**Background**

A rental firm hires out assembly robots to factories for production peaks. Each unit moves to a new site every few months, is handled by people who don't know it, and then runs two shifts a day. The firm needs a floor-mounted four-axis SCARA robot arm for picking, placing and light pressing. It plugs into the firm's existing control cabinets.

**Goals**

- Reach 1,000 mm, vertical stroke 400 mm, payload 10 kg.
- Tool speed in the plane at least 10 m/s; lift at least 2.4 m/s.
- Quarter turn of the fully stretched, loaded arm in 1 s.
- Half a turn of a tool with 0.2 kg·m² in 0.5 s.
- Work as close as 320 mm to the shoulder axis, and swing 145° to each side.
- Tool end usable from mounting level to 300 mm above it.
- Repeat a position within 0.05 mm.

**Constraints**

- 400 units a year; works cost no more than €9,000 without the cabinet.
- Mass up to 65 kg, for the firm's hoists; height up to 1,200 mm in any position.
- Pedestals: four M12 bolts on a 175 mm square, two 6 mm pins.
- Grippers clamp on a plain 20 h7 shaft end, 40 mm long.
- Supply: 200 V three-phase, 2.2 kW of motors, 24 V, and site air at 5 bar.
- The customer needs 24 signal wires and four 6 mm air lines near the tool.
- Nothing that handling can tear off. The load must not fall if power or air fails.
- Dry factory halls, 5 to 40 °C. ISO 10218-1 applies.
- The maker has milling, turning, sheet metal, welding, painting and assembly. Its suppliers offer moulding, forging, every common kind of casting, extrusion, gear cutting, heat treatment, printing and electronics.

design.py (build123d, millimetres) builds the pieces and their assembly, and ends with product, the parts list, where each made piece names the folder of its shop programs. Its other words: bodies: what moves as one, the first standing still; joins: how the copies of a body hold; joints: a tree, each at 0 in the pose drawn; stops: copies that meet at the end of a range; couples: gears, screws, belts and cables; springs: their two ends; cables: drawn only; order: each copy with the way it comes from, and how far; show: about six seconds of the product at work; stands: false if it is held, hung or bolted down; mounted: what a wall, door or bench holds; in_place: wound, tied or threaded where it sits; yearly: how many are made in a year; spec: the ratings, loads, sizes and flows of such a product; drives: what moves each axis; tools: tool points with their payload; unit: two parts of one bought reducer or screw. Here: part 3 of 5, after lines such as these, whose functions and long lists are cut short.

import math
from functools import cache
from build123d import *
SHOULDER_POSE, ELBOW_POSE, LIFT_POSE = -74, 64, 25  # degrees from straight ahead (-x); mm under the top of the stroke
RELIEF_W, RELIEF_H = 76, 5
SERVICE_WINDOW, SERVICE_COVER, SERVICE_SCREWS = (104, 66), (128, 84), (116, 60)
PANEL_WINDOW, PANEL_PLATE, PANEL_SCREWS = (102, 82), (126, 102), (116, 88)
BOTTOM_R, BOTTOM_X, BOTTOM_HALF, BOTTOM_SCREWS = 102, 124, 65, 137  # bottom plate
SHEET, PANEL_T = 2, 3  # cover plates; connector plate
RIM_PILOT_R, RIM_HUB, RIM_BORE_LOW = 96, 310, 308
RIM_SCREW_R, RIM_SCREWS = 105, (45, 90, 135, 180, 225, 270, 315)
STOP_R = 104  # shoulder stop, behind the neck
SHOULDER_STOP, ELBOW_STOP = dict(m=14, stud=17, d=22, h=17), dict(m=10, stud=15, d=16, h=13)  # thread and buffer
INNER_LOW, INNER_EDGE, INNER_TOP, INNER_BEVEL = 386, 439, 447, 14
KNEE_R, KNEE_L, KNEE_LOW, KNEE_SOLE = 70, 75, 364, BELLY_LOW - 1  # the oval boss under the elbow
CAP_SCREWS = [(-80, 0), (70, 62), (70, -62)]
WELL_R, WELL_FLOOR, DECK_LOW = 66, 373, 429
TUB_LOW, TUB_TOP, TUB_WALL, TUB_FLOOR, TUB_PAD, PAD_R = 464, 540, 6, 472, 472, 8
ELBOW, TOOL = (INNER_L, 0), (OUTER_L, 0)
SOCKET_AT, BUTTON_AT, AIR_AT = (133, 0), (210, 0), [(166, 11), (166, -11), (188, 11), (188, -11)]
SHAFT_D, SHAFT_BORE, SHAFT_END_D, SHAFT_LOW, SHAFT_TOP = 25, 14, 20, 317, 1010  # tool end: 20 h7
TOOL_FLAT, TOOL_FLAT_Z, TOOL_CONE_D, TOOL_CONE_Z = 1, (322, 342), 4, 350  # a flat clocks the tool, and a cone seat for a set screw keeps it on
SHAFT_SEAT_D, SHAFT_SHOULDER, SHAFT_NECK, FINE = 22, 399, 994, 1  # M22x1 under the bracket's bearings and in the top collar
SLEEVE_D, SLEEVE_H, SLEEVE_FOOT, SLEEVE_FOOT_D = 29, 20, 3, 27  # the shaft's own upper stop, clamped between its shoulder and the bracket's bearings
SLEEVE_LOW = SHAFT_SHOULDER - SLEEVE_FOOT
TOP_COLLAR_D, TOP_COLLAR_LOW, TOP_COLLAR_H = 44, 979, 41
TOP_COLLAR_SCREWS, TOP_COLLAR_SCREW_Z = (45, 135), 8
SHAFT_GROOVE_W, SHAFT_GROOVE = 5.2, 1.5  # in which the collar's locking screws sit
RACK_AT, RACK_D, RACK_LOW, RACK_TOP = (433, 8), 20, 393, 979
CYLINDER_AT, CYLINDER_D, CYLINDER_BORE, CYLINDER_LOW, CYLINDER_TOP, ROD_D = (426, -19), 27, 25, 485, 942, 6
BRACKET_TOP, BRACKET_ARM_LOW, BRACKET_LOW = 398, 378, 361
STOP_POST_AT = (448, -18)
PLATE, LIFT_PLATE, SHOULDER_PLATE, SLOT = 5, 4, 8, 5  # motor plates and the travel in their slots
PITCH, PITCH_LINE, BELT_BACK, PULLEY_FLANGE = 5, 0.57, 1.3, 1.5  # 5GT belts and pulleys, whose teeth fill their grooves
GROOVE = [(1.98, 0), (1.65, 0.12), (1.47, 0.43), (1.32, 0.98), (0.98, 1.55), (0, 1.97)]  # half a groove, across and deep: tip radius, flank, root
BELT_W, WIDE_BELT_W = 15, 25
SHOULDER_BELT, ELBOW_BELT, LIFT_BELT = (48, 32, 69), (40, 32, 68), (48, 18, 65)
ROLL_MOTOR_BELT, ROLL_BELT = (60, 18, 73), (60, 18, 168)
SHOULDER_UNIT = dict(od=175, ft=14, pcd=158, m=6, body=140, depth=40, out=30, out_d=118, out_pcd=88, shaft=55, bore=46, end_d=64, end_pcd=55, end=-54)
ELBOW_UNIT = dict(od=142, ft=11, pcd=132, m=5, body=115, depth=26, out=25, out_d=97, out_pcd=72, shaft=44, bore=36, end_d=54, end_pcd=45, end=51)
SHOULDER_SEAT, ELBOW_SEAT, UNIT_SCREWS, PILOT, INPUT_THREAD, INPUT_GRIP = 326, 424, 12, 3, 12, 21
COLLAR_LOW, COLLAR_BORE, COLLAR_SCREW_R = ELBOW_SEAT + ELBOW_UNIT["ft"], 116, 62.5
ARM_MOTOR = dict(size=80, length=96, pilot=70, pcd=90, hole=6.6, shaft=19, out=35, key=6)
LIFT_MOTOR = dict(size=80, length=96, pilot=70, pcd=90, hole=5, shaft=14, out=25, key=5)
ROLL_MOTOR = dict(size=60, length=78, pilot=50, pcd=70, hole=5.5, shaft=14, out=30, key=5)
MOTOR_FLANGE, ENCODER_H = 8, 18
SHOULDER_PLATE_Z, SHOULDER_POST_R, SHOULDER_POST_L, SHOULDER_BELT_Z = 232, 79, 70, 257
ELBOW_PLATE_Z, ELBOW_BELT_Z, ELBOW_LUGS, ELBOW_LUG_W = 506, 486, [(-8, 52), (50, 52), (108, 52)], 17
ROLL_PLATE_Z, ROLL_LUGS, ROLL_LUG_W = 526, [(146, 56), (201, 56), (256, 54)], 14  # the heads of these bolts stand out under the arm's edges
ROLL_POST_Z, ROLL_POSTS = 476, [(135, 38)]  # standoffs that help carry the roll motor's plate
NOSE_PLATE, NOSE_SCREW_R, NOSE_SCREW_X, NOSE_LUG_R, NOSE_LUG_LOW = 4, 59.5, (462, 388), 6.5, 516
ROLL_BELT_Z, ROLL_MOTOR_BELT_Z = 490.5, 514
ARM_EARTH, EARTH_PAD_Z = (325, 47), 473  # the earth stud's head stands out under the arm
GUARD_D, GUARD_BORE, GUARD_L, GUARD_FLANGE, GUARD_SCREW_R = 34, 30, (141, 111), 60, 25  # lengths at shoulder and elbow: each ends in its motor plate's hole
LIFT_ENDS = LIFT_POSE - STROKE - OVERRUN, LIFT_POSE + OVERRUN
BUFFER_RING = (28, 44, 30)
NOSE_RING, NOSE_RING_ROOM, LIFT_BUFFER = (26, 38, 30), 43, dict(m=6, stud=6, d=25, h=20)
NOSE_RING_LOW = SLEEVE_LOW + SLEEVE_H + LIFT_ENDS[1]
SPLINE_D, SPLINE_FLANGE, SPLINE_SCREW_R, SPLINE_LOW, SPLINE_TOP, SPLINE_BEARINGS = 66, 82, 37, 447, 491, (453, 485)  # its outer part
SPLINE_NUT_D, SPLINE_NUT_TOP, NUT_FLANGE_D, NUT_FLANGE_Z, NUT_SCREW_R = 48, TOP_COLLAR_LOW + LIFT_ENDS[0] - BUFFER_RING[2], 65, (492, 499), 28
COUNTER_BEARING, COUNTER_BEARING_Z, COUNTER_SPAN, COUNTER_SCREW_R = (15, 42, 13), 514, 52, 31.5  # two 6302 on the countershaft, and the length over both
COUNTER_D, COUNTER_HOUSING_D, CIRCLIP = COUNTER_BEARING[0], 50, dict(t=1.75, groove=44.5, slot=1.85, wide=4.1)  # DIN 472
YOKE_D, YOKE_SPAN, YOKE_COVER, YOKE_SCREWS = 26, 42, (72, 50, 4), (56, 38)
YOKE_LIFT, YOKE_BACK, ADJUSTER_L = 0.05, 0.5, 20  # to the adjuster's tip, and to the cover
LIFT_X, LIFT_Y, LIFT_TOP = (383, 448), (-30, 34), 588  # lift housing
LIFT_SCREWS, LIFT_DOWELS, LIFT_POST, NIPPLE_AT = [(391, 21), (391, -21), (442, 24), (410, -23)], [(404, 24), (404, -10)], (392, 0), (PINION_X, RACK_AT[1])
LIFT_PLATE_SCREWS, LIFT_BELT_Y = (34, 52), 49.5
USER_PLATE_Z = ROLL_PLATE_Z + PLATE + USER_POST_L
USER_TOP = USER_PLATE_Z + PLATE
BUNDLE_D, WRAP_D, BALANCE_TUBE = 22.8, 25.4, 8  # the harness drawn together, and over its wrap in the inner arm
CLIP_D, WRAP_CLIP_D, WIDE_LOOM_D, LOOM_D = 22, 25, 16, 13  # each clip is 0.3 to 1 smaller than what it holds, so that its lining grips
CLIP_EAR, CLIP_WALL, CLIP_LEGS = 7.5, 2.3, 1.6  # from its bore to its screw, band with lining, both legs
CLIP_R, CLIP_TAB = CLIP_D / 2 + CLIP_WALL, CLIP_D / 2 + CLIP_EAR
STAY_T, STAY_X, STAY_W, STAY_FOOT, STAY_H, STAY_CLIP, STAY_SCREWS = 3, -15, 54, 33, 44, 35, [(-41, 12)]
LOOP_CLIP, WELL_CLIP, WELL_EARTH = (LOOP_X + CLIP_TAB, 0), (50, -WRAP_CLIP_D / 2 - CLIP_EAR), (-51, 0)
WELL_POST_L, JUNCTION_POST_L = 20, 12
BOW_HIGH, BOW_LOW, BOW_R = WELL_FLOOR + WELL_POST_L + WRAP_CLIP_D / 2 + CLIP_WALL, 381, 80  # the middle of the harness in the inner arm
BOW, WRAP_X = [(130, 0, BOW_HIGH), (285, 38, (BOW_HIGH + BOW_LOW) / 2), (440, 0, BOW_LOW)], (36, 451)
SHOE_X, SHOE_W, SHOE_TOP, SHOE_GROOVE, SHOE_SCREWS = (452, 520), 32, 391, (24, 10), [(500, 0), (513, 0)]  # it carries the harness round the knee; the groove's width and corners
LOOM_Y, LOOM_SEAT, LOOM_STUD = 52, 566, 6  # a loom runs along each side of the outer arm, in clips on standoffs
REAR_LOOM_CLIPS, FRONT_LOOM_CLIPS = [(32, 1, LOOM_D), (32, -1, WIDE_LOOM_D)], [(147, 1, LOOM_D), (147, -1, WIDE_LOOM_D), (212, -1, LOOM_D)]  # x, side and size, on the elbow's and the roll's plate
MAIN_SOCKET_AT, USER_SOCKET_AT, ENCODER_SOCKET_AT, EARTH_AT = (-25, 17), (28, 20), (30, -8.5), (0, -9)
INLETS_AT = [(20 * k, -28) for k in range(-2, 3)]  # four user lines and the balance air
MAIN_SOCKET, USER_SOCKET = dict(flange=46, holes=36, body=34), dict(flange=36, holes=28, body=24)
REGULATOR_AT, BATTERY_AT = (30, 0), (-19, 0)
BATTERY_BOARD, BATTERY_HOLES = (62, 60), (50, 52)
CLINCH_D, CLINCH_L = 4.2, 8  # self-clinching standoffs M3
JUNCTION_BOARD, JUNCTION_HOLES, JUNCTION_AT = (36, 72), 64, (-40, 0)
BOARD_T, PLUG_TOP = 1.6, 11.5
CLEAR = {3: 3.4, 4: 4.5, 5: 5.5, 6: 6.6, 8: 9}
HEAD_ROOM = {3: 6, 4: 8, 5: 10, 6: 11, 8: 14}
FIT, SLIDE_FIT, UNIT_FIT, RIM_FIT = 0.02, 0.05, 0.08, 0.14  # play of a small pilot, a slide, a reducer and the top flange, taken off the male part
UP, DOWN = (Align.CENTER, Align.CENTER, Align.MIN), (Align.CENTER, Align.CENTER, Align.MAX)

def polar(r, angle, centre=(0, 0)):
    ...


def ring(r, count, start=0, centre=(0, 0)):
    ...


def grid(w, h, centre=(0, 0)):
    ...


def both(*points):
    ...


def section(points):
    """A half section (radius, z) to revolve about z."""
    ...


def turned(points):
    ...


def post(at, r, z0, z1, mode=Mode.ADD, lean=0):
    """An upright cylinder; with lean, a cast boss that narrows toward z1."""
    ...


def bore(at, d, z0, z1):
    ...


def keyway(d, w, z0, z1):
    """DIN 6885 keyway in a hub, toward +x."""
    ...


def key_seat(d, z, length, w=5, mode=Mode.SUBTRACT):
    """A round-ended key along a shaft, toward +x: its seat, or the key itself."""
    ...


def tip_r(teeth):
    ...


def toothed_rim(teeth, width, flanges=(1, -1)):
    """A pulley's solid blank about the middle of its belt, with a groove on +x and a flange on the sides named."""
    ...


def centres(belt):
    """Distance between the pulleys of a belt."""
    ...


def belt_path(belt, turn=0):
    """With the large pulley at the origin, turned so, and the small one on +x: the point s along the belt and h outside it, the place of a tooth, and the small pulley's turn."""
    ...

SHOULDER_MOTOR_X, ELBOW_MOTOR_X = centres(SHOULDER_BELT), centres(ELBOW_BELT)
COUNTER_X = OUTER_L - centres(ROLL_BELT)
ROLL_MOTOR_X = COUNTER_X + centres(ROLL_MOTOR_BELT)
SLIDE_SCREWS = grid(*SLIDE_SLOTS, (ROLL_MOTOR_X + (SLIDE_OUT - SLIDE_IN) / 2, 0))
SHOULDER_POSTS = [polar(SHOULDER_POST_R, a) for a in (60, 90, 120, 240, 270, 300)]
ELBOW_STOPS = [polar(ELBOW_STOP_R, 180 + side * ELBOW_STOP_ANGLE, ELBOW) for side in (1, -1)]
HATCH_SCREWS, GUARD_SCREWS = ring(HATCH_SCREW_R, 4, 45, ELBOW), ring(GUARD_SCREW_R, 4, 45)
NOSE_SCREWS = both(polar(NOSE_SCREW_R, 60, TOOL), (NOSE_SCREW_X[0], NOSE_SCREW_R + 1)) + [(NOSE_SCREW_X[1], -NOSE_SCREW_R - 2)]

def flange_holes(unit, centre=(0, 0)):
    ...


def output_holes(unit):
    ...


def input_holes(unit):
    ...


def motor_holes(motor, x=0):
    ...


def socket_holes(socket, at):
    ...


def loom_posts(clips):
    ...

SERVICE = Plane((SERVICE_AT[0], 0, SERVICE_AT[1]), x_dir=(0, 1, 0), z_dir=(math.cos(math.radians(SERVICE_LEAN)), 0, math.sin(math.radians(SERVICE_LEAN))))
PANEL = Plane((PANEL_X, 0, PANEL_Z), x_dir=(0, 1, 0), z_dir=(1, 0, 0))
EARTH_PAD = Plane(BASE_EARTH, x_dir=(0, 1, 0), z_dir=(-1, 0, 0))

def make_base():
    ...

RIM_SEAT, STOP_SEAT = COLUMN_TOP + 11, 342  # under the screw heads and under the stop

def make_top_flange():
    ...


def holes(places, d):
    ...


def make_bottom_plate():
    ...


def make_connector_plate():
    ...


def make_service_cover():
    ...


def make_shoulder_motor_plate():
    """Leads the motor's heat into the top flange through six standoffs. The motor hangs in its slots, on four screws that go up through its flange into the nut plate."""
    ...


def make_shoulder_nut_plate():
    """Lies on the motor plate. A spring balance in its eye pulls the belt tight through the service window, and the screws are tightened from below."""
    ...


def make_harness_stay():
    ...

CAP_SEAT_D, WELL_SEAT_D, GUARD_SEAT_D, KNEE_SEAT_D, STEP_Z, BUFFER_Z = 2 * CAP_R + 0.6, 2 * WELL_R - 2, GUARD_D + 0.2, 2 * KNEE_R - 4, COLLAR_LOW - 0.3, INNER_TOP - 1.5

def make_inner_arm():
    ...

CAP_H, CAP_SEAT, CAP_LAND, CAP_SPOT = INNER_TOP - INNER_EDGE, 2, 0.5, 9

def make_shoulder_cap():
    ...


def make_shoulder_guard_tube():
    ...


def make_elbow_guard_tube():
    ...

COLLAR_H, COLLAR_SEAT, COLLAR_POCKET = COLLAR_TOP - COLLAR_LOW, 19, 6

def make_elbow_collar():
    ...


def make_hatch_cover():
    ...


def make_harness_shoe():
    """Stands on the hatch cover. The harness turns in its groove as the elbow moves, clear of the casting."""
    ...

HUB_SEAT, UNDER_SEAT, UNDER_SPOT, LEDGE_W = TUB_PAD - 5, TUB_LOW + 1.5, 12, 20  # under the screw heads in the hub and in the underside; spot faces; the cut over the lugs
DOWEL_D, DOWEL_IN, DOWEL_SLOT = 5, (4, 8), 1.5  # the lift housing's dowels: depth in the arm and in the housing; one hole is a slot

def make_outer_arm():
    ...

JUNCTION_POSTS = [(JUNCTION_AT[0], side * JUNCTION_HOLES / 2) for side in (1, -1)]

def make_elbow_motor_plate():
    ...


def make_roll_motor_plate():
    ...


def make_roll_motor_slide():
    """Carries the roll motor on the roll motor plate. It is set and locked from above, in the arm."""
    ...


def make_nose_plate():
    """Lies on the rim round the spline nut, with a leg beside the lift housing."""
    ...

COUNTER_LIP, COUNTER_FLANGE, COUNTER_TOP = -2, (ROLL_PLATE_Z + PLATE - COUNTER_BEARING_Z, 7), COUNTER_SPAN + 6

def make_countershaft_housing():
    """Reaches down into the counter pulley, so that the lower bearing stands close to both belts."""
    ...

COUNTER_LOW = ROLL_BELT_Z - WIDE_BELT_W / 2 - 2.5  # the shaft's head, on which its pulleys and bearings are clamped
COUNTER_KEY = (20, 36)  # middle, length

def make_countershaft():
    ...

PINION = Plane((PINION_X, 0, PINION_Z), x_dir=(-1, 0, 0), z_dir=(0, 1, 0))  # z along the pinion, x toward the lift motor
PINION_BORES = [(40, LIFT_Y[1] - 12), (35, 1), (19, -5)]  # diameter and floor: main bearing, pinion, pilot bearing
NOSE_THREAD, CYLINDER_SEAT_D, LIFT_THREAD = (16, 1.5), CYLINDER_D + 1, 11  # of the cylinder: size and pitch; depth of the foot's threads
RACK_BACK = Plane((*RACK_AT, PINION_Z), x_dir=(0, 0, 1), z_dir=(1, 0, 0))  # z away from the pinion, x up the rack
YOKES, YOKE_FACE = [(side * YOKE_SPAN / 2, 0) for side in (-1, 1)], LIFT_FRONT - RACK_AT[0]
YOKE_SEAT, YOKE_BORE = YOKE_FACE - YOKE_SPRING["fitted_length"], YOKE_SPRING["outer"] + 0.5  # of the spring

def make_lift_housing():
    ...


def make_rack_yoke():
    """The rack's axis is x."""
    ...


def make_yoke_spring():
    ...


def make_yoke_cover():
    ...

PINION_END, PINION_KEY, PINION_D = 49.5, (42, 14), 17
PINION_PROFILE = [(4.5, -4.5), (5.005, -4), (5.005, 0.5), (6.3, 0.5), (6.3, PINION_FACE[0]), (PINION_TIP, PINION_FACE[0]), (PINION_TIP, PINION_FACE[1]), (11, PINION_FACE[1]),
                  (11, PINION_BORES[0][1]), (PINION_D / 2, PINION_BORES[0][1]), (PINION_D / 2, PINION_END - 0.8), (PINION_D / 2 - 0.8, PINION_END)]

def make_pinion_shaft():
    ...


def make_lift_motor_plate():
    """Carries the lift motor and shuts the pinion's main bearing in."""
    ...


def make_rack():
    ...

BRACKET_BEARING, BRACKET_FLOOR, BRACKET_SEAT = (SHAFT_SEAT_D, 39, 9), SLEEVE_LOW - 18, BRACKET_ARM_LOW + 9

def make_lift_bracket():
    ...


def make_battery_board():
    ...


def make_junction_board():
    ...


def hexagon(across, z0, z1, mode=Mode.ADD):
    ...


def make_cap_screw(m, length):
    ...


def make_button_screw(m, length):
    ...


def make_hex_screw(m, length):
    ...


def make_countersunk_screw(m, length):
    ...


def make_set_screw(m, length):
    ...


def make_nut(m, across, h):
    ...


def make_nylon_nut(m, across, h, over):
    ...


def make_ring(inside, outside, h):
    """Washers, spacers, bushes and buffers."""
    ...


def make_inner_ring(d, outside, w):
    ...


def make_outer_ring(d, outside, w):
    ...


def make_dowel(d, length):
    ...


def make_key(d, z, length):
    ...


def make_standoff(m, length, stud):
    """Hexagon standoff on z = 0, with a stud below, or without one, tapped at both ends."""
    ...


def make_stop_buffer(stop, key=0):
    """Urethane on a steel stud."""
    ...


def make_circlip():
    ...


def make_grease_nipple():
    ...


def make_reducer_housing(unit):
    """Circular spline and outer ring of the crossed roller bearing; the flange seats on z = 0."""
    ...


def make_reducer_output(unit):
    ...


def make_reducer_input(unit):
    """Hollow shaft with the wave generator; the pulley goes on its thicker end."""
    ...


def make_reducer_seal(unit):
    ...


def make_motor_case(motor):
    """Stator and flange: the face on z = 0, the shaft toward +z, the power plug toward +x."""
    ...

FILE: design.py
def make_motor_encoder(motor):
    size, back = motor["size"], ENCODER_H - motor["length"]
    with BuildPart() as cap:
        turned([(0, back), (0.41 * size, back), (0.41 * size, back - ENCODER_H + 2), (0.41 * size - 2, back - ENCODER_H), (0, back - ENCODER_H)])
        bore((0, 0), 0.6 * size + 2, back, back - 10)
        with Locations((size / 2, 0, back - ENCODER_H / 2)):
            Box(20, 14, 10)
    return cap.part


def make_motor_rotor(motor):
    back = ENCODER_H - motor["length"]
    with BuildPart() as rotor:
        turned([(0, back - 6), (motor["shaft"] / 2 - 0.005, back - 6), (motor["shaft"] / 2 - 0.005, motor["out"] - 0.6), (motor["shaft"] / 2 - 0.6, motor["out"]), (0, motor["out"])])
        post((0, 0), 0.275 * motor["size"], -13, back + 11)
        post((0, 0), 0.3 * motor["size"], back - 4, back - 6)  # code disc
        key_seat(motor["shaft"], motor["out"] - 10, 16, motor["key"], Mode.ADD)
    return rotor.part


@cache
def make_small_pulley(teeth, width, d, key, set_screw=True, flanges=(1, -1)):
    """Flanged pulley with keyway and set screw hole, about the middle of its belt."""
    with BuildPart() as pulley:
        toothed_rim(teeth, width, flanges)
        bore((0, 0), d, -width, width)
        keyway(d, key, -width, width)
        if set_screw:
            with Locations(Rot(0, -90, 0)):
                bore((0, 0), 4, 0, tip_r(teeth) + 1)
    return pulley.part


# The large pulleys come from the belts' maker, bored and drilled to order. Each is drawn about the middle of its belt.
OVER, WIDE_OVER = [w / 2 + 1 + PULLEY_FLANGE for w in (BELT_W, WIDE_BELT_W)]  # to the outside of a flange
SHOULDER_END, ELBOW_END = SHOULDER_SEAT + SHOULDER_UNIT["end"] - SHOULDER_BELT_Z, ELBOW_SEAT + ELBOW_UNIT["end"] - ELBOW_BELT_Z  # to the reducers' shafts
LIFT_HUB = LIFT_Y[1] - LIFT_BELT_Y, PINION_END + 0.5 - LIFT_BELT_Y


def input_pulley(teeth, unit, end, hub_r):
    """On the end of a reducer's hollow shaft."""
    way = math.copysign(1, end)
    with BuildPart() as pulley:
        toothed_rim(teeth, BELT_W)
        post((0, 0), hub_r, way * OVER, end + way * (PILOT - 1))
        bore((0, 0), unit["end_d"], end, end + way * PILOT)
        bore((0, 0), GUARD_D + 2, -30, 30)
        for at in input_holes(unit):
            bore(at, CLEAR[4], -30, 30)
            bore(at, HEAD_ROOM[4], end - way * INPUT_GRIP, -way * 30)
    return pulley.part


def make_shoulder_pulley():
    return input_pulley(SHOULDER_BELT[0], SHOULDER_UNIT, SHOULDER_END, 35)


def make_elbow_pulley():
    return input_pulley(ELBOW_BELT[0], ELBOW_UNIT, ELBOW_END, 30.5)


def make_lift_pulley():
    """Without flanges, so that the belt slides off between it and the arm's wall."""
    with BuildPart() as pulley:
        toothed_rim(LIFT_BELT[0], BELT_W, flanges=())
        turned([(0, LIFT_HUB[0]), (12, LIFT_HUB[0]), (12, LIFT_HUB[0] + 1), (14, LIFT_HUB[0] + 2), (14, 0), (0, 0)])
        bore((0, 0), 58, LIFT_HUB[1], OVER)
        bore((0, 0), PINION_D, *LIFT_HUB)
        keyway(PINION_D, 5, *LIFT_HUB)
    return pulley.part


def make_counter_pulley():
    low = PULLEY_FLANGE - OVER
    with BuildPart() as pulley:
        toothed_rim(ROLL_MOTOR_BELT[0], BELT_W)
        bore((0, 0), 80, -OVER, low)
        bore((0, 0), 80, low + 5, OVER)
        post((0, 0), 11, low, COUNTER_BEARING_Z - ROLL_MOTOR_BELT_Z)
        bore((0, 0), COUNTER_D, -OVER, OVER)
        keyway(COUNTER_D, 5, -OVER, OVER)
    return pulley.part


def make_roll_pulley():
    with BuildPart() as pulley:
        toothed_rim(ROLL_BELT[0], WIDE_BELT_W)
        bore((0, 0), SPLINE_FLANGE + 2, -WIDE_OVER, NUT_FLANGE_Z[1] - ROLL_BELT_Z)
        bore((0, 0), SPLINE_NUT_D, -WIDE_OVER, WIDE_OVER)
        for at in ring(NUT_SCREW_R, 6):
            bore(at, CLEAR[4], 0, WIDE_OVER)
    return pulley.part


def make_belt(belt, width, turn=0):
    point, tooth, _, (s0, s1, s2, s3) = belt_path(belt, turn)
    flank = [(u - 0.03, depth - 0.04) for u, depth in GROOVE[:-1]] + [(0.35, GROOVE[-1][1] - 0.09)]
    outline = [(-u, depth) for u, depth in flank] + flank[::-1]
    inside = [point(tooth + k * PITCH + u, -PITCH_LINE - depth) for k in range(belt[2]) for u, depth in outline]
    back = lambda s: point(s, BELT_BACK)
    with BuildPart() as loop:
        with BuildSketch():
            with BuildLine():
                Line(back(s0), back(s1))
                ThreePointArc(back(s1), back((s1 + s2) / 2), back(s2))
                Line(back(s2), back(s3))
                ThreePointArc(back(s3), back((s3 + belt[2] * PITCH) / 2), back(s0))
            make_face()
            add(Face(Wire.make_polygon(inside[::-1])), mode=Mode.SUBTRACT, clean=False)
        extrude(amount=width / 2, both=True)
    return loop.part


SPLINE_TRACKS, SPLINE_RUN = ring(SHAFT_D / 2 + 0.4, 4), (SLEEVE_LOW + SLEEVE_H + 4, SHAFT_TOP)  # the tracks run out under the top collar, where the nut goes on


def make_spline_shaft():
    """Its ends are machined to order."""
    r, seat, end = SHAFT_D / 2 - FIT / 2, SHAFT_SEAT_D / 2, SHAFT_END_D / 2
    with BuildPart() as shaft:
        turned([(SHAFT_BORE / 2, SHAFT_LOW), (end - 0.8, SHAFT_LOW), (end, SHAFT_LOW + 0.8), (end, BRACKET_FLOOR - 9), (seat, BRACKET_FLOOR - 8), (seat, SHAFT_SHOULDER), (r, SHAFT_SHOULDER),
                (r, SHAFT_NECK), (seat - 0.75, SHAFT_NECK), (seat - 0.75, SHAFT_NECK + 2), (seat, SHAFT_NECK + 2), (seat, SHAFT_TOP - 0.6), (seat - 0.6, SHAFT_TOP), (SHAFT_BORE / 2, SHAFT_TOP)])
        with Locations((0, TOOL_FLAT - end, TOOL_FLAT_Z[0])):
            Box(SHAFT_END_D, 2 * TOOL_FLAT, TOOL_FLAT_Z[1] - TOOL_FLAT_Z[0], align=(Align.CENTER, Align.MAX, Align.MIN), mode=Mode.SUBTRACT)
        with Locations(Pos(0, -end, TOOL_CONE_Z) * Rot(-90, 0, 0)):
            Cone(TOOL_CONE_D / 2, 0.2, TOOL_CONE_D / 2 - 0.2, align=UP, mode=Mode.SUBTRACT)
        for at in SPLINE_TRACKS:
            bore(at, 4, *SPLINE_RUN)
        z0, z1, root = *[TOP_COLLAR_LOW + TOP_COLLAR_SCREW_Z + side * SHAFT_GROOVE_W / 2 for side in (-1, 1)], SHAFT_D / 2 - SHAFT_GROOVE
        revolve(section([(root, z0), (r + 1, z0), (r + 1, z1), (root, z1)]), axis=Axis.Z, mode=Mode.SUBTRACT)
    return shaft.part


def make_spline_nut():
    """Two nuts in one sleeve, which is bored out under them to order, for the nose's buffer ring."""
    recess = NOSE_RING_LOW + NOSE_RING[2]
    with BuildPart() as nut:
        post((0, 0), SPLINE_NUT_D / 2 - FIT / 2, SPLINE_LOW, SPLINE_NUT_TOP)
        post((0, 0), NUT_FLANGE_D / 2, *NUT_FLANGE_Z)
        for z in SPLINE_BEARINGS:  # its two support bearings
            post((0, 0), SPLINE_NUT_D / 2 + 3, z - 2, z + 2)
        bore((0, 0), SHAFT_D + 0.1, SPLINE_LOW, SPLINE_NUT_TOP)
        bore((0, 0), NOSE_RING_ROOM, SPLINE_LOW, recess)
        for at in SPLINE_TRACKS:  # the rows of balls
            post(at, 1.96, recess + 7, SPLINE_NUT_TOP - 7)
        for at in ring(NUT_SCREW_R, 6):
            bore(at, 4, *NUT_FLANGE_Z)
    return nut.part

def make_spline_flange():
    with BuildPart() as outer:
        post((0, 0), SPLINE_D / 2 - FIT / 2, SPLINE_LOW, TUB_PAD)
        post((0, 0), SPLINE_FLANGE / 2, TUB_PAD, TUB_PAD + 6)
        post((0, 0), NUT_FLANGE_D / 2, TUB_PAD, SPLINE_TOP)
        bore((0, 0), SPLINE_NUT_D + 0.2, SPLINE_LOW, SPLINE_TOP)
        for z in SPLINE_BEARINGS:
            bore((0, 0), SPLINE_NUT_D + 6.1, z - 2.05, z + 2.05)
        for at in ring(SPLINE_SCREW_R, 6, 30):
            bore(at, CLEAR[4], TUB_PAD, TUB_PAD + 6)
    return outer.part


def make_lock_nut():
    """Driven from below by a pin socket."""
    with BuildPart() as nut:
        turned([(11, 0), (16.5, 0), (16.5, 4), (13.5, 6), (11, 6)])
        for at in ring(13.8, 4):
            bore(at, 3, 0, 3)
    return nut.part


PORT_FLAT = 11  # from the cylinder's axis: the face on which the fitting's gasket seals
PORT = Pos(-PORT_FLAT, 0, CYLINDER_LOW + 8) * Rot(0, 90, 0) * Rot(180, 0, 0)
VENT = Rot(0, 0, -35) * Pos(CYLINDER_D / 2, 0, CYLINDER_TOP - 5) * Rot(0, 90, 0)
PORT_THREAD, PORT_BORE, PORT_MOUTH = (9.73, 0.907, 6), 5.6, (-26, 0, 11)  # G1/8: size, pitch, length; the elbow's bore and where its tube goes in
BANJO_D, BANJO_L, BANJO_HEAD, BANJO_KEY = 15, 20, 5, 5  # the elbow's eye, and its bolt's head and socket
CYLINDER_ROOM, PISTON_H = (CYLINDER_LOW + 16, CYLINDER_TOP - 8), 6
PISTON_SPARE = 10  # past the upper stop; 13 is left past the lower one, so that both buffers give before the piston lands
PISTON_LOW = CYLINDER_ROOM[1] - PISTON_SPARE - LIFT_ENDS[1] - PISTON_H


def make_cylinder_barrel():
    """Made to order. It is turned until its port looks toward the elbow, and held so by retaining compound on its nose."""
    r, nose, (low, top) = CYLINDER_D / 2, NOSE_THREAD[0] / 2, CYLINDER_ROOM
    with BuildPart() as barrel:
        turned([(0, CYLINDER_LOW - 12), (nose, CYLINDER_LOW - 12), (nose, CYLINDER_LOW), (r, CYLINDER_LOW), (r, CYLINDER_TOP - 2), (r - 2, CYLINDER_TOP), (0, CYLINDER_TOP)])
        bore((0, 0), CYLINDER_BORE, low, top)
        bore((0, 0), ROD_D + 0.06, CYLINDER_LOW - 12, low)
        bore((0, 0), 12, CYLINDER_LOW + 4, low)
        with Locations((-PORT_FLAT, 0, CYLINDER_LOW)):
            Box(r, 2 * r, low - CYLINDER_LOW - 0.4, align=(Align.MAX, Align.CENTER, Align.MIN), mode=Mode.SUBTRACT)
        bore((0, 0), 12, top, CYLINDER_TOP - 2)
        with Locations(PORT):
            bore((0, 0), PORT_THREAD[0], 1, -PORT_THREAD[2] - 0.6)
            bore((0, 0), PORT_BORE, 0, -PORT_FLAT + ROD_D / 2 + 0.5)
        with Locations(VENT):
            bore((0, 0), 5, 1, -9)
    return barrel.part


def make_piston_rod():
    with BuildPart() as rod:
        post((0, 0), ROD_D / 2, BRACKET_ARM_LOW, PISTON_LOW)
        post((0, 0), CYLINDER_BORE / 2 - 0.03, PISTON_LOW, PISTON_LOW + PISTON_H)
        hexagon(10, BRACKET_TOP, BRACKET_TOP + 6)
        post((0, 0), 6, BRACKET_TOP + 6, BRACKET_TOP + 19)
        hexagon(10, BRACKET_TOP + 19, BRACKET_TOP + 27)
    return rod.part


def make_air_elbow():
    """A banjo: it stands still in the housing's rebate while its bolt is screwed through it."""
    reach, high = -PORT_MOUTH[0], PORT_MOUTH[2]
    with BuildPart() as elbow:
        post((0, 0), BANJO_D / 2, 0, BANJO_L)  # with its two sealing rings
        with Locations(Pos(0, 0, high) * Rot(0, -90, 0)):
            post((0, 0), 7.3, 0, reach - 2.5)
            post((0, 0), 6, 0, reach)
            bore((0, 0), BALANCE_TUBE + 0.2, 9, reach)
            bore((0, 0), PORT_BORE + 0.2, 0, reach)
        bore((0, 0), PORT_THREAD[0] + SLIDE_FIT, 0, BANJO_L)
        bore((0, 0), BANJO_D - 2.5, high - 4, high + 4)
    return elbow.part


def make_air_elbow_bolt():
    """Hollow, and driven by a straight key along the port."""
    high, top = PORT_MOUTH[2], BANJO_L + BANJO_HEAD
    with BuildPart() as bolt:
        post((0, 0), PORT_THREAD[0] / 2, BANJO_L, -PORT_THREAD[2])
        post((0, 0), BANJO_D / 2 - 0.5, BANJO_L, top)
        hexagon(BANJO_KEY, top - 4, top, Mode.SUBTRACT)
        bore((0, 0), PORT_BORE, -PORT_THREAD[2], high + 3.5)
        with Locations((0, 0, high)):
            Cylinder(PORT_BORE / 2 + 0.1, BANJO_D, rotation=(0, 90, 0), mode=Mode.SUBTRACT)
    return bolt.part


def make_breather():
    with BuildPart() as vent:
        turned([(0, -4), (2.5, -4), (2.5, 0), (5, 0), (5, 2), (3, 5), (0, 5)])
    return vent.part


@cache
def make_air_bulkhead():
    with BuildPart() as union:
        hexagon(16, 0, 2.5)
        post((0, 0), 5.5, 4, -16)
        post((0, 0), 7, 0, -12)
        bore((0, 0), 6, 4, -16)
    return union.part


def make_socket(socket, studs=0):
    """Square-flanged round socket on z = 0, its contacts keyed by a rib. The plug locks on a thread, or on the studs of a bayonet."""
    with BuildPart() as shell:
        with BuildSketch():
            RectangleRounded(socket["flange"], socket["flange"], 4)
            holes(socket_holes(socket, (0, 0)), CLEAR[3])
        extrude(amount=3)
        post((0, 0), socket["body"] / 2 + 1.5, 3, 14)
        post((0, 0), socket["body"] / 2, 0, -19)
        for k in range(studs):
            with Locations(Rot(0, 0, 360 * k / studs) * Pos(socket["body"] / 2, 0, 10) * Rot(0, 90, 0)):
                post((0, 0), 1.5, 0, 3.5)
        bore((0, 0), socket["body"] - 1, 14, 6)
        with Locations((0, socket["body"] / 2 - 1, 6)):
            Box(2.5, 2.5, 8, align=UP)
    return shell.part


def make_encoder_socket():
    with BuildPart() as socket:
        hexagon(16, 0, 2.5)
        post((0, 0), 7, 0, -12)
        post((0, 0), 5.5, 0, -16)
        post((0, 0), 7, 2.5, 12)
        bore((0, 0), 12, 12, 5)
        post((0, 0), 4, 5, 12)
    return socket.part


def make_socket_cap():
    with BuildPart() as cap:
        r = USER_SOCKET["body"] / 2 + 1.5
        turned([(r, 4), (16.5, 4), (16.5, 23), (14.5, 25), (0, 25), (0, 22), (r, 22)])
        for at in ring(17.4, 24):
            bore(at, 3, 4, 25)
    return cap.part


def make_brake_button():
    with BuildPart() as button:
        turned([(0, -18), (5, -18), (5, -12), (6, -12), (6, 0), (7, 0), (6.5, 1.5), (4.5, 1.5), (4.5, 1), (4, 1), (4, 2), (0, 2)])
    return button.part


def make_regulator():
    with BuildPart() as regulator:
        turned([(0, -28), (17, -28), (17, 0), (10, 0), (10, 9), (7, 9), (7, 12), (9, 12), (8.5, 30), (0, 30)])
        with Locations(Pos(0, 0, -16) * Rot(90, 0, 0)):
            for x, tube in ((8, BALANCE_TUBE), (-8, 6)):  # outlet and inlet
                post((x, 0), 6.5, 0, 23)
                bore((x, 0), tube, 10, 23)
    return regulator.part


@cache
def make_clip(d):
    """P-clip along x on z = 0, with its screw at the origin."""
    r, beside = d / 2 + CLIP_WALL, d / 2 + CLIP_EAR
    with BuildPart() as clip:
        with BuildSketch(Plane.YZ):
            with Locations((-6, 0)):
                Rectangle(beside + 6, CLIP_LEGS, align=(Align.MIN, Align.MIN))
            with Locations((beside, r)):
                Circle(r)
                Circle(d / 2, mode=Mode.SUBTRACT)
        extrude(amount=6, both=True)
        bore((0, 0), 5.3, 0, CLIP_LEGS)
    return clip.part


def make_harness_wrap():
    with BuildPart() as wrap:
        with BuildLine() as middle:
            FilletPolyline((WRAP_X[0], 0, BOW_HIGH), *BOW, (WRAP_X[1], 0, BOW_LOW), radius=BOW_R)
        with BuildSketch(Plane.YZ.offset(WRAP_X[0])):
            with Locations((0, BOW_HIGH)):
                Circle(WRAP_D / 2)
                Circle(BUNDLE_D / 2, mode=Mode.SUBTRACT)
        sweep(path=middle.wire())
    return wrap.part


def make_ring_terminal():
    with BuildPart() as terminal:
        post((0, 0), 4.75, 0, 0.8)
        with Locations((-4, 0, 0)):
            Box(5, 4, 0.8, align=(Align.MAX, Align.CENTER, Align.MIN))
        with Locations(Pos(-7, 0, 2.2) * Rot(0, -90, 0)):
            post((0, 0), 2.2, 0, 6)
            bore((0, 0), 3, 0, 6)
        bore((0, 0), 5.3, 0, 0.8)
    return terminal.part


# ================================================================ where things stand
FLIP = Rot(180, 0, 0)
BASE = Location()
INNER = Rot(0, 0, 180 + SHOULDER_POSE)
OUTER = INNER * Pos(*ELBOW) * Rot(0, 0, ELBOW_POSE)
NOSE = OUTER * Pos(*TOOL)
PANEL_FACE, SERVICE_FACE = Location(PANEL), Location(SERVICE)
SHOULDER_GEAR, ELBOW_GEAR = Pos(0, 0, SHOULDER_SEAT), INNER * Pos(*ELBOW, ELBOW_SEAT)
ELBOW_TURNED = OUTER * Pos(0, 0, ELBOW_SEAT)
PINION_AXIS = OUTER * Location(PINION)
COUNTER_TURN = 180 + belt_path(ROLL_BELT)[2]
COUNTER_AXIS = OUTER * Pos(COUNTER_X, 0, 0) * Rot(0, 0, COUNTER_TURN)
SHOULDER_MOTOR_AT = Pos(SHOULDER_MOTOR_X, 0, SHOULDER_PLATE_Z)
ELBOW_MOTOR_AT = OUTER * Pos(ELBOW_MOTOR_X, 0, ELBOW_PLATE_Z + PLATE)
SLIDE_TOP = ROLL_PLATE_Z + 2 * PLATE
ROLL_MOTOR_AT = OUTER * Pos(ROLL_MOTOR_X, 0, SLIDE_TOP)
LIFT_MOTOR_AT = PINION_AXIS * Pos(centres(LIFT_BELT), 0, LIFT_Y[1])
# each motor: its case, its rotor, and its pulley along the rotor
SHOULDER_DRIVE = SHOULDER_MOTOR_AT * Rot(0, 0, -90), SHOULDER_MOTOR_AT * Rot(0, 0, belt_path(SHOULDER_BELT)[2]), SHOULDER_BELT_Z - SHOULDER_PLATE_Z
ELBOW_DRIVE = ELBOW_MOTOR_AT * Rot(0, 0, 180) * FLIP, ELBOW_MOTOR_AT * Rot(0, 0, belt_path(ELBOW_BELT)[2]) * FLIP, ELBOW_PLATE_Z + PLATE - ELBOW_BELT_Z
ROLL_DRIVE = ROLL_MOTOR_AT * Rot(0, 0, 90) * FLIP, ROLL_MOTOR_AT * Rot(0, 0, belt_path(ROLL_MOTOR_BELT, COUNTER_TURN)[2]) * FLIP, SLIDE_TOP - ROLL_MOTOR_BELT_Z
LIFT_DRIVE = LIFT_MOTOR_AT * Rot(0, 0, 90), LIFT_MOTOR_AT * Rot(0, 0, belt_path(LIFT_BELT)[2]), LIFT_BELT_Y - LIFT_Y[1]
STAY = OUTER * Pos(0, 0, ELBOW_PLATE_Z + PLATE)
ON_STAY = Location(Plane((STAY_X, -CLIP_TAB, STAY_CLIP), x_dir=(0, 0, -1), z_dir=(1, 0, 0)))
CLIPS = [Pos(*LOOP_CLIP, SHOULDER_PLATE_Z) * Rot(0, 0, -90) * FLIP, INNER * Pos(*WELL_CLIP, WELL_FLOOR + WELL_POST_L), STAY * ON_STAY]
REAR_LOOM_POST_L, FRONT_LOOM_POST_L = LOOM_SEAT - ELBOW_PLATE_Z - PLATE, LOOM_SEAT - ROLL_PLATE_Z - PLATE
LOOM_CLIPS = [(d, OUTER * Pos(*at, LOOM_SEAT) * Rot(0, 0, 90 - 90 * side)) for clips in (REAR_LOOM_CLIPS, FRONT_LOOM_CLIPS) for (_, side, d), at in zip(clips, loom_posts(clips))]
GUARDS = [INNER * Pos(0, 0, WELL_FLOOR), ELBOW_GEAR * Pos(0, 0, -ELBOW_UNIT["depth"]) * FLIP]
EARTHS = [PANEL_FACE * Pos(*EARTH_AT) * FLIP, OUTER * Pos(*ARM_EARTH, EARTH_PAD_Z), Location(EARTH_PAD), INNER * Pos(*WELL_EARTH, WELL_FLOOR) * Rot(0, 0, 90)]
BATTERY = SERVICE_FACE * Pos(*BATTERY_AT, SHEET - CLINCH_L) * FLIP
JUNCTION = OUTER * Pos(*JUNCTION_AT, ELBOW_PLATE_Z + PLATE + JUNCTION_POST_L)
USER_SOCKETS = [PANEL_FACE * Pos(*USER_SOCKET_AT, PANEL_T), OUTER * Pos(*SOCKET_AT, USER_TOP)]
CYLINDER = OUTER * Pos(*CYLINDER_AT)
BEHIND_RACK = OUTER * Location(RACK_BACK)
PINION_BEARING, PILOT_BEARING = (PINION_D, 40, 12), (10, 19, 5)  # 6203, 6800
COUNTER_BEARINGS = [COUNTER_AXIS * Pos(0, 0, COUNTER_BEARING_Z + z) for z in (0, COUNTER_SPAN - COUNTER_BEARING[2])]
BRACKET_BEARINGS = [NOSE * Pos(0, 0, BRACKET_FLOOR + z) for z in (0, BRACKET_BEARING[2])]
SHAFT_ENDS = [COUNTER_AXIS * Pos(0, 0, COUNTER_BEARING_Z + COUNTER_SPAN), PINION_AXIS * Pos(0, 0, LIFT_BELT_Y + LIFT_HUB[1])]
WASHER_T, END_WASHER_T, COVER_WASHER_T, EARTH_STACK = 1.6, 1.5, 1, 1.4


def on(frame, places, z, flip=False):
    return [frame * Pos(*at, z) * (FLIP if flip else Location()) for at in places]


def pulley_at(drive):
    return drive[1] * Pos(0, 0, drive[2])


def set_screw_at(drive, motor):
    return pulley_at(drive) * Rot(0, -90, 0) * Pos(0, 0, motor["shaft"] / 2 + 4)


if __name__ == "__main__":
    cap, button = make_cap_screw, make_button_screw
    arm_case, arm_encoder, arm_rotor = make_motor_case(ARM_MOTOR), make_motor_encoder(ARM_MOTOR), make_motor_rotor(ARM_MOTOR)
    arm_pulley, small_pulley = make_small_pulley(SHOULDER_BELT[1], BELT_W, ARM_MOTOR["shaft"], ARM_MOTOR["key"], flanges=(-1,)), make_small_pulley(LIFT_BELT[1], BELT_W, LIFT_MOTOR["shaft"], LIFT_MOTOR["key"])
    washer, user_socket, terminal = make_ring(6.4, 12, WASHER_T), make_socket(USER_SOCKET), make_ring_terminal()
    nut, elbow_stop = make_nut(5, 8, 4.7), make_stop_buffer(ELBOW_STOP, 5)
    assembly = Compound(children=[
        BASE * make_base(),  # Base-1
        BASE * make_top_flange(),  # Top flange-1
        *[p * cap(6, 20) for p in on(BASE, [polar(RIM_SCREW_R, a) for a in RIM_SCREWS], RIM_SEAT)],  # Top flange screw
        Pos(STOP_R, 0, STOP_SEAT) * make_stop_buffer(SHOULDER_STOP, 6),  # Shoulder stop buffer-1
        SHOULDER_GEAR * make_reducer_housing(SHOULDER_UNIT),  # Shoulder reducer housing-1
        SHOULDER_GEAR * make_reducer_seal(SHOULDER_UNIT),  # Shoulder reducer seal-1
        SHOULDER_GEAR * make_reducer_input(SHOULDER_UNIT),  # Shoulder wave generator-1
        INNER * SHOULDER_GEAR * make_reducer_output(SHOULDER_UNIT),  # Shoulder reducer output-1
        *[p * cap(6, 25) for p in on(SHOULDER_GEAR, flange_holes(SHOULDER_UNIT), SHOULDER_UNIT["ft"])],  # Shoulder reducer screw
        Pos(0, 0, SHOULDER_BELT_Z) * make_shoulder_pulley(),  # Shoulder pulley-1
        *[p * cap(4, 30) for p in on(BASE, input_holes(SHOULDER_UNIT), SHOULDER_BELT_Z + SHOULDER_END - INPUT_GRIP, True)],  # Shoulder pulley screw, thread lock
        *[p * make_standoff(8, SHOULDER_POST_L, 14) for p in on(BASE, SHOULDER_POSTS, RIM_HUB, True)],  # Shoulder plate standoff
        Pos(0, 0, SHOULDER_PLATE_Z) * make_shoulder_motor_plate(),  # Shoulder motor plate-1
        *[p * cap(8, 20) for p in on(BASE, SHOULDER_POSTS, SHOULDER_PLATE_Z, True)],  # Shoulder plate screw
        *[p * washer for p in on(OUTER, both(*ELBOW_LUGS), ELBOW_PLATE_Z + PLATE) + on(OUTER, both(*ROLL_LUGS), ROLL_PLATE_Z + PLATE)],  # Plate washer
        SHOULDER_MOTOR_AT * Pos(0, 0, SHOULDER_PLATE) * make_shoulder_nut_plate(),  # Shoulder nut plate-1
        *[p * make_ring(6.4, 11, WASHER_T) for p in on(SHOULDER_MOTOR_AT, motor_holes(ARM_MOTOR), -MOTOR_FLANGE, True)],  # Shoulder motor washer
        *[p * cap(6, 25) for p in on(SHOULDER_MOTOR_AT, motor_holes(ARM_MOTOR), -MOTOR_FLANGE - WASHER_T, True)],  # Shoulder motor screw
        *[p * cap(6, 16) for p in on(OUTER, both(*ELBOW_LUGS), ELBOW_PLATE_Z + PLATE + WASHER_T)],  # Plate screw
        *[drive[0] * arm_case for drive in (SHOULDER_DRIVE, ELBOW_DRIVE)],  # Arm motor
        *[drive[0] * arm_encoder for drive in (SHOULDER_DRIVE, ELBOW_DRIVE)],  # Arm motor encoder
        *[drive[1] * arm_rotor for drive in (SHOULDER_DRIVE, ELBOW_DRIVE)],  # Arm motor rotor
        *[p * cap(6, 16) for p in on(ELBOW_DRIVE[0], motor_holes(ARM_MOTOR), -MOTOR_FLANGE, True)],  # Arm motor screw, thread lock
        *[pulley_at(drive) * arm_pulley for drive in (SHOULDER_DRIVE, ELBOW_DRIVE)],  # Arm motor pulley
        *[set_screw_at(*pair) * make_set_screw(4, 4) for pair in ((SHOULDER_DRIVE, ARM_MOTOR), (ELBOW_DRIVE, ARM_MOTOR), (LIFT_DRIVE, LIFT_MOTOR), (ROLL_DRIVE, ROLL_MOTOR))],  # Pulley set screw, thread lock
        Pos(0, 0, SHOULDER_BELT_Z) * make_belt(SHOULDER_BELT, BELT_W),  # Shoulder belt-1
        STAY * make_harness_stay(),  # Harness stay-1
        *[p * cap(5, 8) for p in on(STAY, both(*STAY_SCREWS), STAY_T)],  # Stay screw, thread lock
        *[p * make_clip(CLIP_D) for p in CLIPS[::2]],  # Harness clip
        CLIPS[1] * make_clip(WRAP_CLIP_D),  # Wrap clip-1
        *[p * make_clip(d) for d, p in LOOM_CLIPS if d == LOOM_D],  # Loom clip
        *[p * make_clip(d) for d, p in LOOM_CLIPS if d == WIDE_LOOM_D],  # Wide loom clip
        *[p * make_standoff(5, REAR_LOOM_POST_L, LOOM_STUD) for p in on(OUTER, loom_posts(REAR_LOOM_CLIPS), ELBOW_PLATE_Z + PLATE)],  # Rear loom standoff
        *[p * make_standoff(5, FRONT_LOOM_POST_L, LOOM_STUD) for p in on(OUTER, loom_posts(FRONT_LOOM_CLIPS), ROLL_PLATE_Z + PLATE)],  # Front loom standoff
        *[p * button(5, 10) for p in [clip * Pos(0, 0, CLIP_LEGS) for clip in CLIPS[:2]] + [CLIPS[2] * Pos(0, 0, -STAY_T) * FLIP] + [clip * Pos(0, 0, CLIP_LEGS) for _, clip in LOOM_CLIPS]],  # Clip screw, thread lock
        CLIPS[2] * Pos(0, 0, CLIP_LEGS) * nut,  # Clip nut-1
        EARTHS[0] * Pos(0, 0, -PANEL_T) * FLIP * button(5, 12),  # Plate stud, thread lock-1
        Pos(0, 0, RELIEF_H - SHEET) * make_bottom_plate(),  # Bottom plate-1
        PANEL_FACE * make_connector_plate(),  # Connector plate-1
        SERVICE_FACE * make_service_cover(),  # Service cover-1
        *[p * button(4, 8) for p in on(BASE, grid(BOTTOM_SCREWS, BOTTOM_SCREWS), RELIEF_H - SHEET, True) + on(PANEL_FACE, grid(*PANEL_SCREWS), PANEL_T) + on(SERVICE_FACE, grid(*SERVICE_SCREWS), SHEET) + on(INNER, HATCH_SCREWS + SHOE_SCREWS, KNEE_LOW - SHEET, True)],  # Cover plate screw
        PANEL_FACE * Pos(*MAIN_SOCKET_AT, PANEL_T) * make_socket(MAIN_SOCKET, 3),  # Motor socket-1
        PANEL_FACE * Pos(*ENCODER_SOCKET_AT, PANEL_T) * make_encoder_socket(),  # Encoder socket-1
        *[p * user_socket for p in USER_SOCKETS],  # User signal socket
        *[p * button(3, 8) for p in on(PANEL_FACE, socket_holes(MAIN_SOCKET, MAIN_SOCKET_AT) + socket_holes(USER_SOCKET, USER_SOCKET_AT), PANEL_T + 3) + on(OUTER, socket_holes(USER_SOCKET, SOCKET_AT), USER_TOP + 3)],  # Socket screw
        *[p * make_air_bulkhead() for p in on(PANEL_FACE, INLETS_AT, PANEL_T) + on(OUTER, AIR_AT, USER_TOP)],  # Air bulkhead
        *[p * make_nut(14, 17, 3) for p in on(PANEL_FACE, INLETS_AT, 0, True) + on(OUTER, AIR_AT, USER_PLATE_Z, True) + on(PANEL_FACE, [ENCODER_SOCKET_AT], 0, True)],  # Bulkhead nut
        *[p * terminal for p in EARTHS],  # Earth terminal
        *[p * Pos(0, 0, 0.8) * make_ring(5.3, 10, 0.6) for p in EARTHS],  # Toothed washer
        *[p * Pos(0, 0, EARTH_STACK) * nut for p in EARTHS[:2]],  # Earth nut
        *[p * Pos(0, 0, EARTH_STACK) * button(5, 10) for p in EARTHS[2:]],  # Earth screw
        SERVICE_FACE * Pos(*REGULATOR_AT) * make_regulator(),  # Balance air regulator-1
        SERVICE_FACE * Pos(*REGULATOR_AT, SHEET) * make_nut(20, 24, 4),  # Regulator nut-1
        *[p * make_ring(3, CLINCH_D, CLINCH_L) for p in on(SERVICE_FACE, grid(*BATTERY_HOLES, BATTERY_AT), SHEET, True)],  # Battery board standoff
        BATTERY * make_battery_board(),  # Battery board-1
        *[p * button(3, 6) for p in on(BATTERY, grid(*BATTERY_HOLES), BOARD_T) + on(JUNCTION, [(0, y) for _, y in JUNCTION_POSTS], BOARD_T)],  # Board screw

        INNER * make_inner_arm(),  # Inner arm-1
        *[p * cap(6, 25) for p in on(INNER, output_holes(SHOULDER_UNIT), WELL_FLOOR)],  # Shoulder output screw
        GUARDS[0] * make_shoulder_guard_tube(),  # Shoulder guard tube-1
        GUARDS[1] * make_elbow_guard_tube(),  # Elbow guard tube-1
        *[p * button(4, 8) for guard in GUARDS for p in on(guard, GUARD_SCREWS, 3)],  # Guard tube screw
        INNER * Pos(*WELL_CLIP, WELL_FLOOR) * make_standoff(5, WELL_POST_L, 8),  # Clip standoff-1
        INNER * Pos(0, 0, INNER_EDGE) * make_shoulder_cap(),  # Shoulder cap-1
        *[p * button(4, 8) for p in on(INNER, CAP_SCREWS, INNER_EDGE + CAP_SEAT)],  # Shoulder cap screw
        ELBOW_GEAR * make_reducer_housing(ELBOW_UNIT),  # Elbow reducer housing-1
        ELBOW_GEAR * make_reducer_seal(ELBOW_UNIT),  # Elbow reducer seal-1
        ELBOW_TURNED * make_reducer_input(ELBOW_UNIT),  # Elbow wave generator-1
        ELBOW_TURNED * make_reducer_output(ELBOW_UNIT),  # Elbow reducer output-1
        *[p * cap(5, 20) for p in on(ELBOW_GEAR, flange_holes(ELBOW_UNIT), ELBOW_UNIT["ft"])],  # Elbow reducer screw
        INNER * Pos(*ELBOW, COLLAR_LOW) * make_elbow_collar(),  # Elbow collar-1
        *[p * cap(3, 25) for p in on(INNER, ring(COLLAR_SCREW_R, 4, 0, ELBOW), COLLAR_LOW + COLLAR_SEAT)],  # Elbow collar screw
        INNER * Pos(*ELBOW, KNEE_LOW - SHEET) * make_hatch_cover(),  # Hatch cover-1
        INNER * make_harness_shoe(),  # Harness shoe-1
        INNER * make_harness_wrap(),  # Harness wrap-1
        *[p * elbow_stop for p in on(INNER, ELBOW_STOPS, BUFFER_Z)],  # Elbow stop buffer

        OUTER * make_outer_arm(),  # Outer arm-1
        *[p * cap(5, 25) for p in on(OUTER, output_holes(ELBOW_UNIT), HUB_SEAT)],  # Elbow output screw
        OUTER * Pos(0, 0, ELBOW_BELT_Z) * make_elbow_pulley(),  # Elbow pulley-1
        *[p * cap(4, 30) for p in on(OUTER, input_holes(ELBOW_UNIT), ELBOW_BELT_Z + ELBOW_END + INPUT_GRIP)],  # Elbow pulley screw, thread lock
        OUTER * Pos(0, 0, ELBOW_PLATE_Z) * make_elbow_motor_plate(),  # Elbow motor plate-1
        OUTER * Pos(0, 0, ELBOW_BELT_Z) * make_belt(ELBOW_BELT, BELT_W),  # Elbow belt-1
        *[p * make_standoff(3, JUNCTION_POST_L, 6) for p in on(OUTER, JUNCTION_POSTS, ELBOW_PLATE_Z + PLATE)],  # Junction board standoff
        JUNCTION * make_junction_board(),  # Junction board-1

        NOSE * make_spline_flange(),  # Ball spline flange-1
        NOSE * make_spline_nut(),  # Ball spline nut-1
        NOSE * make_spline_shaft(),  # Tool shaft-1
        *[p * cap(4, 12) for p in on(NOSE, ring(SPLINE_SCREW_R, 6, 30), TUB_PAD + 6)],  # Spline flange screw
        NOSE * Pos(0, 0, ROLL_BELT_Z) * make_roll_pulley(),  # Roll pulley-1
        *[p * cap(4, 12) for p in on(NOSE, ring(NUT_SCREW_R, 6), ROLL_BELT_Z + WIDE_OVER)],  # Roll pulley screw, thread lock
        NOSE * Pos(0, 0, SPLINE_NUT_TOP) * make_ring(*BUFFER_RING),  # Buffer ring-1
        NOSE * Pos(0, 0, NOSE_RING_LOW) * make_ring(*NOSE_RING),  # Nose buffer ring-1
        OUTER * Pos(*STOP_POST_AT, UNDER_SEAT) * FLIP * make_stop_buffer(LIFT_BUFFER),  # Lift buffer-1
        NOSE * Pos(0, 0, ROLL_BELT_Z) * Rot(0, 0, 180) * make_belt(ROLL_BELT, WIDE_BELT_W),  # Roll belt-1
        *[p * make_standoff(6, ROLL_PLATE_Z - ROLL_POST_Z, 0) for p in on(OUTER, both(*ROLL_POSTS), ROLL_POST_Z)],  # Roll plate standoff
        *[p * cap(6, 20) for p in on(OUTER, both(*ROLL_POSTS), UNDER_SEAT, True)],  # Underside screw
        *[p * cap(6, 80) for p in on(OUTER, both(*ROLL_LUGS), UNDER_SEAT, True)],  # Roll plate bolt
        *[p * make_nylon_nut(6, 10, 5.2, 7) for p in on(OUTER, both(*ROLL_LUGS), ROLL_PLATE_Z + PLATE + WASHER_T)],  # Roll plate nut
        OUTER * Pos(0, 0, ROLL_PLATE_Z) * make_roll_motor_plate(),  # Roll motor plate-1
        ROLL_DRIVE[0] * make_motor_case(ROLL_MOTOR),  # Roll motor-1
        ROLL_DRIVE[0] * make_motor_encoder(ROLL_MOTOR),  # Roll motor encoder-1
        ROLL_DRIVE[1] * make_motor_rotor(ROLL_MOTOR),  # Roll motor rotor-1
        *[pulley_at(drive) * small_pulley for drive in (LIFT_DRIVE, ROLL_DRIVE)],  # Motor pulley
        *[p * cap(5, 12) for p in on(ROLL_DRIVE[0], motor_holes(ROLL_MOTOR), -MOTOR_FLANGE, True)],  # Motor screw
        ROLL_MOTOR_AT * Pos(0, 0, -PLATE) * make_roll_motor_slide(),  # Roll motor slide-1
        *[p * make_ring(5.3, 10, COVER_WASHER_T) for p in on(OUTER, SLIDE_SCREWS, SLIDE_TOP)],  # Slide washer
        *[p * cap(5, 12) for p in on(OUTER, SLIDE_SCREWS, SLIDE_TOP + COVER_WASHER_T)],  # Slide screw
        OUTER * Pos(COUNTER_X, 0, COUNTER_BEARING_Z) * make_countershaft_housing(),  # Countershaft housing-1
        OUTER * Pos(COUNTER_X, 0, COUNTER_BEARING_Z + COUNTER_SPAN) * make_circlip(),  # Countershaft circlip-1
        *[p * cap(5, 12) for p in on(OUTER, ring(COUNTER_SCREW_R, 4, 45, (COUNTER_X, 0)), COUNTER_BEARING_Z + sum(COUNTER_FLANGE))],  # Countershaft housing screw
        *[p * make_outer_ring(*COUNTER_BEARING) for p in COUNTER_BEARINGS],  # Countershaft bearing outer ring
        *[p * make_inner_ring(*COUNTER_BEARING) for p in COUNTER_BEARINGS],  # Countershaft bearing inner ring
        COUNTER_BEARINGS[0] * Pos(0, 0, COUNTER_BEARING[2]) * make_ring(15.2, 20, COUNTER_SPAN - 2 * COUNTER_BEARING[2]),  # Inner spacer-1

        COUNTER_BEARINGS[0] * Pos(0, 0, COUNTER_BEARING[2]) * make_ring(37, 41.8, COUNTER_SPAN - 2 * COUNTER_BEARING[2]),  # Outer spacer-1
        COUNTER_AXIS * Pos(0, 0, COUNTER_LOW) * make_countershaft(),  # Countershaft-1
        COUNTER_AXIS * Pos(0, 0, COUNTER_LOW) * make_key(COUNTER_D, *COUNTER_KEY),  # Countershaft key-1
        COUNTER_AXIS * Pos(0, 0, ROLL_BELT_Z) * make_small_pulley(ROLL_BELT[1], WIDE_BELT_W, COUNTER_D, 5, False),  # Countershaft small pulley-1
        COUNTER_AXIS * Pos(0, 0, ROLL_MOTOR_BELT_Z) * make_counter_pulley(),  # Counter pulley-1
        *[p * make_ring(6.4, 20, END_WASHER_T) for p in SHAFT_ENDS],  # Shaft end washer
        *[p * Pos(0, 0, END_WASHER_T) * cap(6, 12) for p in SHAFT_ENDS],  # Shaft end screw, thread lock
        OUTER * Pos(COUNTER_X, 0, ROLL_MOTOR_BELT_Z) * make_belt(ROLL_MOTOR_BELT, BELT_W, COUNTER_TURN),  # Roll motor belt-1

        OUTER * make_lift_housing(),  # Lift housing-1
        *[p * make_dowel(DOWEL_D, sum(DOWEL_IN)) for p in on(OUTER, LIFT_DOWELS, TUB_PAD - DOWEL_IN[0])],  # Lift housing dowel
        *[p * cap(6, 16) for p in on(OUTER, LIFT_SCREWS, UNDER_SEAT, True)],  # Lift housing screw
        *[p * make_rack_yoke() for p in on(BEHIND_RACK, YOKES, 0)],  # Rack yoke
        *[p * make_yoke_spring() for p in on(BEHIND_RACK, YOKES, YOKE_SEAT)],  # Yoke spring
        BEHIND_RACK * Pos(0, 0, YOKE_FACE) * make_yoke_cover(),  # Yoke cover-1
        *[p * button(5, 12) for p in on(BEHIND_RACK, grid(*YOKE_SCREWS), YOKE_FACE + YOKE_COVER[2])],  # Yoke cover screw
        *[p * make_set_screw(5, ADJUSTER_L) for p in on(BEHIND_RACK, YOKES, YOKE_SEAT + YOKE_LIFT + ADJUSTER_L)],  # Yoke adjuster
        *[p * make_nut(5, 8, 2.5) for p in on(BEHIND_RACK, YOKES, YOKE_FACE + YOKE_COVER[2])],  # Adjuster lock nut
        OUTER * Pos(*NIPPLE_AT, LIFT_TOP) * make_grease_nipple(),  # Grease nipple-1
        PINION_AXIS * make_pinion_shaft(),  # Pinion shaft-1
        PINION_AXIS * Pos(0, 0, PINION_BORES[0][1]) * make_outer_ring(*PINION_BEARING),  # Pinion bearing outer ring-1
        PINION_AXIS * Pos(0, 0, PINION_BORES[0][1]) * make_inner_ring(*PINION_BEARING),  # Pinion bearing inner ring-1
        PINION_AXIS * Pos(0, 0, PINION_PROFILE[0][1]) * make_outer_ring(*PILOT_BEARING),  # Pilot bearing outer ring-1
        PINION_AXIS * Pos(0, 0, PINION_PROFILE[0][1]) * make_inner_ring(*PILOT_BEARING),  # Pilot bearing inner ring-1
        PINION_AXIS * make_key(PINION_D, *PINION_KEY),  # Pinion key-1
        PINION_AXIS * Pos(0, 0, LIFT_Y[1]) * make_lift_motor_plate(),  # Lift motor plate-1
        *[p * make_countersunk_screw(5, 12) for p in on(PINION_AXIS, grid(*LIFT_PLATE_SCREWS), LIFT_Y[1] + LIFT_PLATE)],  # Lift plate screw
        PINION_AXIS * Pos(0, 0, LIFT_BELT_Y) * make_lift_pulley(),  # Lift pulley-1
        LIFT_DRIVE[0] * make_motor_case(LIFT_MOTOR),  # Lift motor-1
        LIFT_DRIVE[0] * make_motor_encoder(LIFT_MOTOR),  # Lift motor encoder-1
        LIFT_DRIVE[1] * make_motor_rotor(LIFT_MOTOR),  # Lift motor rotor-1
        *[p * make_hex_screw(5, 12) for p in on(LIFT_DRIVE[0], motor_holes(LIFT_MOTOR), LIFT_PLATE)],  # Lift motor screw, thread lock
        PINION_AXIS * Pos(0, 0, LIFT_BELT_Y) * make_belt(LIFT_BELT, BELT_W),  # Lift belt-1
        CYLINDER * make_cylinder_barrel(),  # Balance cylinder-1
        CYLINDER * make_piston_rod(),  # Piston rod-1
        CYLINDER * PORT * make_air_elbow(),  # Air elbow-1
        CYLINDER * PORT * make_air_elbow_bolt(),  # Air elbow bolt-1
        CYLINDER * VENT * make_breather(),  # Breather-1
        OUTER * Pos(*ARM_EARTH, UNDER_SEAT) * FLIP * cap(5, 16),  # Floor stud, thread lock-1
        OUTER * Pos(0, 0, TUB_TOP) * make_nose_plate(),  # Nose plate-1
        *[p * button(5, 12) for p in on(OUTER, NOSE_SCREWS, TUB_TOP + NOSE_PLATE)],  # Nose plate screw, thread lock

        OUTER * Pos(*RACK_AT, RACK_LOW) * make_rack(),  # Rack-1
        NOSE * make_lift_bracket(),  # Lift bracket-1
        OUTER * Pos(*RACK_AT, BRACKET_SEAT) * FLIP * cap(8, 20),  # Rack screw, thread lock-1
        CYLINDER * Pos(0, 0, BRACKET_SEAT) * FLIP * make_nylon_nut(6, 10, 5.2, 7),  # Piston rod nut-1
        *[p * make_outer_ring(*BRACKET_BEARING) for p in BRACKET_BEARINGS],  # Bracket bearing outer ring
